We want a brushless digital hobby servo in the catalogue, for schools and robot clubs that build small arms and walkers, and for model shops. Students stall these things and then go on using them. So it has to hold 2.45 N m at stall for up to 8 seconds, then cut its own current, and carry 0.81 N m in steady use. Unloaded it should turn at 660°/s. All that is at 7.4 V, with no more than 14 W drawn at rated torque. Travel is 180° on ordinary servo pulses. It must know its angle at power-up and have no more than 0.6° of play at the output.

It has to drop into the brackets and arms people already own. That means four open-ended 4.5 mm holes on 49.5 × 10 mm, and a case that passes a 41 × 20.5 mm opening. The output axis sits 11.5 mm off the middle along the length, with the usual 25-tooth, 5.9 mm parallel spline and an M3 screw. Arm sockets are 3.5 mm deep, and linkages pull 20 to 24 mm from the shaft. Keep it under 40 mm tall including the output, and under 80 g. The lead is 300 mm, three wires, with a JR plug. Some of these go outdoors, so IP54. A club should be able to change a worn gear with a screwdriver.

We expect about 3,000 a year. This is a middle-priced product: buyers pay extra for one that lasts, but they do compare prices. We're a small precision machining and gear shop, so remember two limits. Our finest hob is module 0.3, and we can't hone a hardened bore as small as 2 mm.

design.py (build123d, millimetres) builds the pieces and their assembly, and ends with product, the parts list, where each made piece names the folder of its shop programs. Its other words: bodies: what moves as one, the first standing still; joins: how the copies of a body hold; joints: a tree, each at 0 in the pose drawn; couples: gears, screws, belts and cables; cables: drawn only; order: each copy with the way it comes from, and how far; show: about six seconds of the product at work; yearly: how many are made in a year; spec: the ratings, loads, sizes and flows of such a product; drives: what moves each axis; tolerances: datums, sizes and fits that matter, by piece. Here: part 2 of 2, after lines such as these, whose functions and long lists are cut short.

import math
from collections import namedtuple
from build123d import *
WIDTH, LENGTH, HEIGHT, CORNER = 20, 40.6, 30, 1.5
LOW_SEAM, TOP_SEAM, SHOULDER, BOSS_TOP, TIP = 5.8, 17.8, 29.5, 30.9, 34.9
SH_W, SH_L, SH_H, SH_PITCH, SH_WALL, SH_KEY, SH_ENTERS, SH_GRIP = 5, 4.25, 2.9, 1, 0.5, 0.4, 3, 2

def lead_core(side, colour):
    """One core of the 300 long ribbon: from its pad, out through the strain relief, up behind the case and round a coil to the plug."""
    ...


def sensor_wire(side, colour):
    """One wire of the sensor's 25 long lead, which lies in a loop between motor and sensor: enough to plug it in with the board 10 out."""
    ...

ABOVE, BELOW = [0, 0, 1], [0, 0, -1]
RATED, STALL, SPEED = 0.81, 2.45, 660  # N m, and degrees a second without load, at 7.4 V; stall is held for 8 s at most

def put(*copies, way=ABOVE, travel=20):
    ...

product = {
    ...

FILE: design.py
    # Rails:
    #   VBAT, 4 to 12 V (7.4 V rated; 1.9 A at rated torque, held to about 5.4 A at stall), from the host by the red and brown cores to J1
    #   +3V3, 20 mA at most, from regulator U2, for the controller, the current amplifier, the Hall sensors and the potentiometer
    # Loads and inputs:
    #   motor phases: MOSFETs Q1 to Q6 with gate drivers U4 to U6, over shunt R1, by the motor's three pins in M1
    #   Hall sensors: controller U1, by the motor's five pins in J3
    #   potentiometer: U1's converter, by its three-wire lead and plug in J2
    #   command pulse: U1's timer, by the yellow core to J1
    #   heat: U1's own temperature sensor, on the board that the thermal pad ties to the case; U1 cuts back the current to hold 50 °C
    #   There is no brake and no stop input: the host stops the servo by cutting VBAT.
    "cables": [
        *[lead_core(side, colour) for side, colour in ((-1, "#6b4048 plastic"), (0, "#e32a1e plastic"), (1, "#ffd012 plastic"))],
        *[sensor_wire(side, colour) for side, colour in ((-1, "black plastic"), (0, "white plastic"), (1, "red plastic"))],
    ],
    # All eight screws go in with thread locker. Gears, journals, bearings and seals are greased as they are fitted.
    # Bearings are pressed by their outer rings into the bare case parts; each bush is sized with a ball of 2 once it is in.
    # All soldering is done outside the case. With the top cover off, every gear lifts straight out.
    "order": [
        {"put": ["Middle case-1"]},
        put("Short bush-1", "Pin bush-1", "Pin bush-2"),
        put("Output bearing inner-1", "Output bearing outer-1"),
        put("Potentiometer body-1", "Potentiometer shaft-1", way=BELOW, travel=25),
        put("Sensor screw-1", "Sensor screw-2", way=BELOW),
        {"group": "motor", "steps": [{"put": ["Motor stator-1", "Motor rotor-1"]}, put("Motor pinion-1"), put("Control board-1", way=BELOW),
                                     put("Sensor socket-1"), {"put": ["Sensor plug-1"], "path": [[SH_ENTERS + 0.5, 0, 0], [0, 0, 20]]}]},
        put("@motor", "Strain relief-1", way=BELOW, travel=25),  # the strain relief comes on the lead
        put("Motor screw-1", "Motor screw-2"),
        {"group": "first gear", "steps": [{"put": ["First wheel-1"]}, put("First pinion-1")]},
        put("@first gear"),
        {"group": "second gear", "steps": [{"put": ["Second wheel-1"]}, put("Second pinion-1")]},
        put("@second gear"),
        put("Output gear-1"),
        {"group": "third gear", "steps": [{"put": ["Third wheel-1"]}, put("Third pinion-1", way=BELOW)]},
        put("@third gear"),
        put("Case seal-2"),
        {"group": "top", "steps": [{"put": ["Top cover-1"]}, put("Pin bush-3", "Pin bush-4", "Pin bush-5", way=BELOW), put("Shaft seal-1", way=BELOW),
                                   put("Output bearing inner-2", "Output bearing outer-2", way=BELOW)]},
        put("@top"),
        put("Case seal-1", way=BELOW),
        {"group": "bottom", "steps": [{"put": ["Bottom cover-1"]}, put("Thermal pad-1")]},
        put("@bottom", way=BELOW),
        put("Case screw-1", "Case screw-2", "Case screw-3", "Case screw-4", way=BELOW, travel=25),
        put("Plug housing-1", "Plug contact-1", "Plug contact-2", "Plug contact-3", way=[1, 0, 0]),
    ],
    "show": [
        {"move": {"output": 90}, "seconds": 1.2},
        {"move": {"output": -90}, "seconds": 2},
        {"move": {"output": 30}, "seconds": 1.2},
        {"move": {"output": -30}, "seconds": 0.8},
        {"move": {"output": 0}, "seconds": 0.8},
    ],
    "spec": {
        "size": [None, WIDTH, TIP], "grams": 67.6, "volts": 7.4, "watts": 14, "ip": 54,  # 1.9 A at rated torque
        "mates": [["Output gear-1", "M3"]],
        "loads": [{"joint": "output", "newton_metres": STALL}],
    },
}
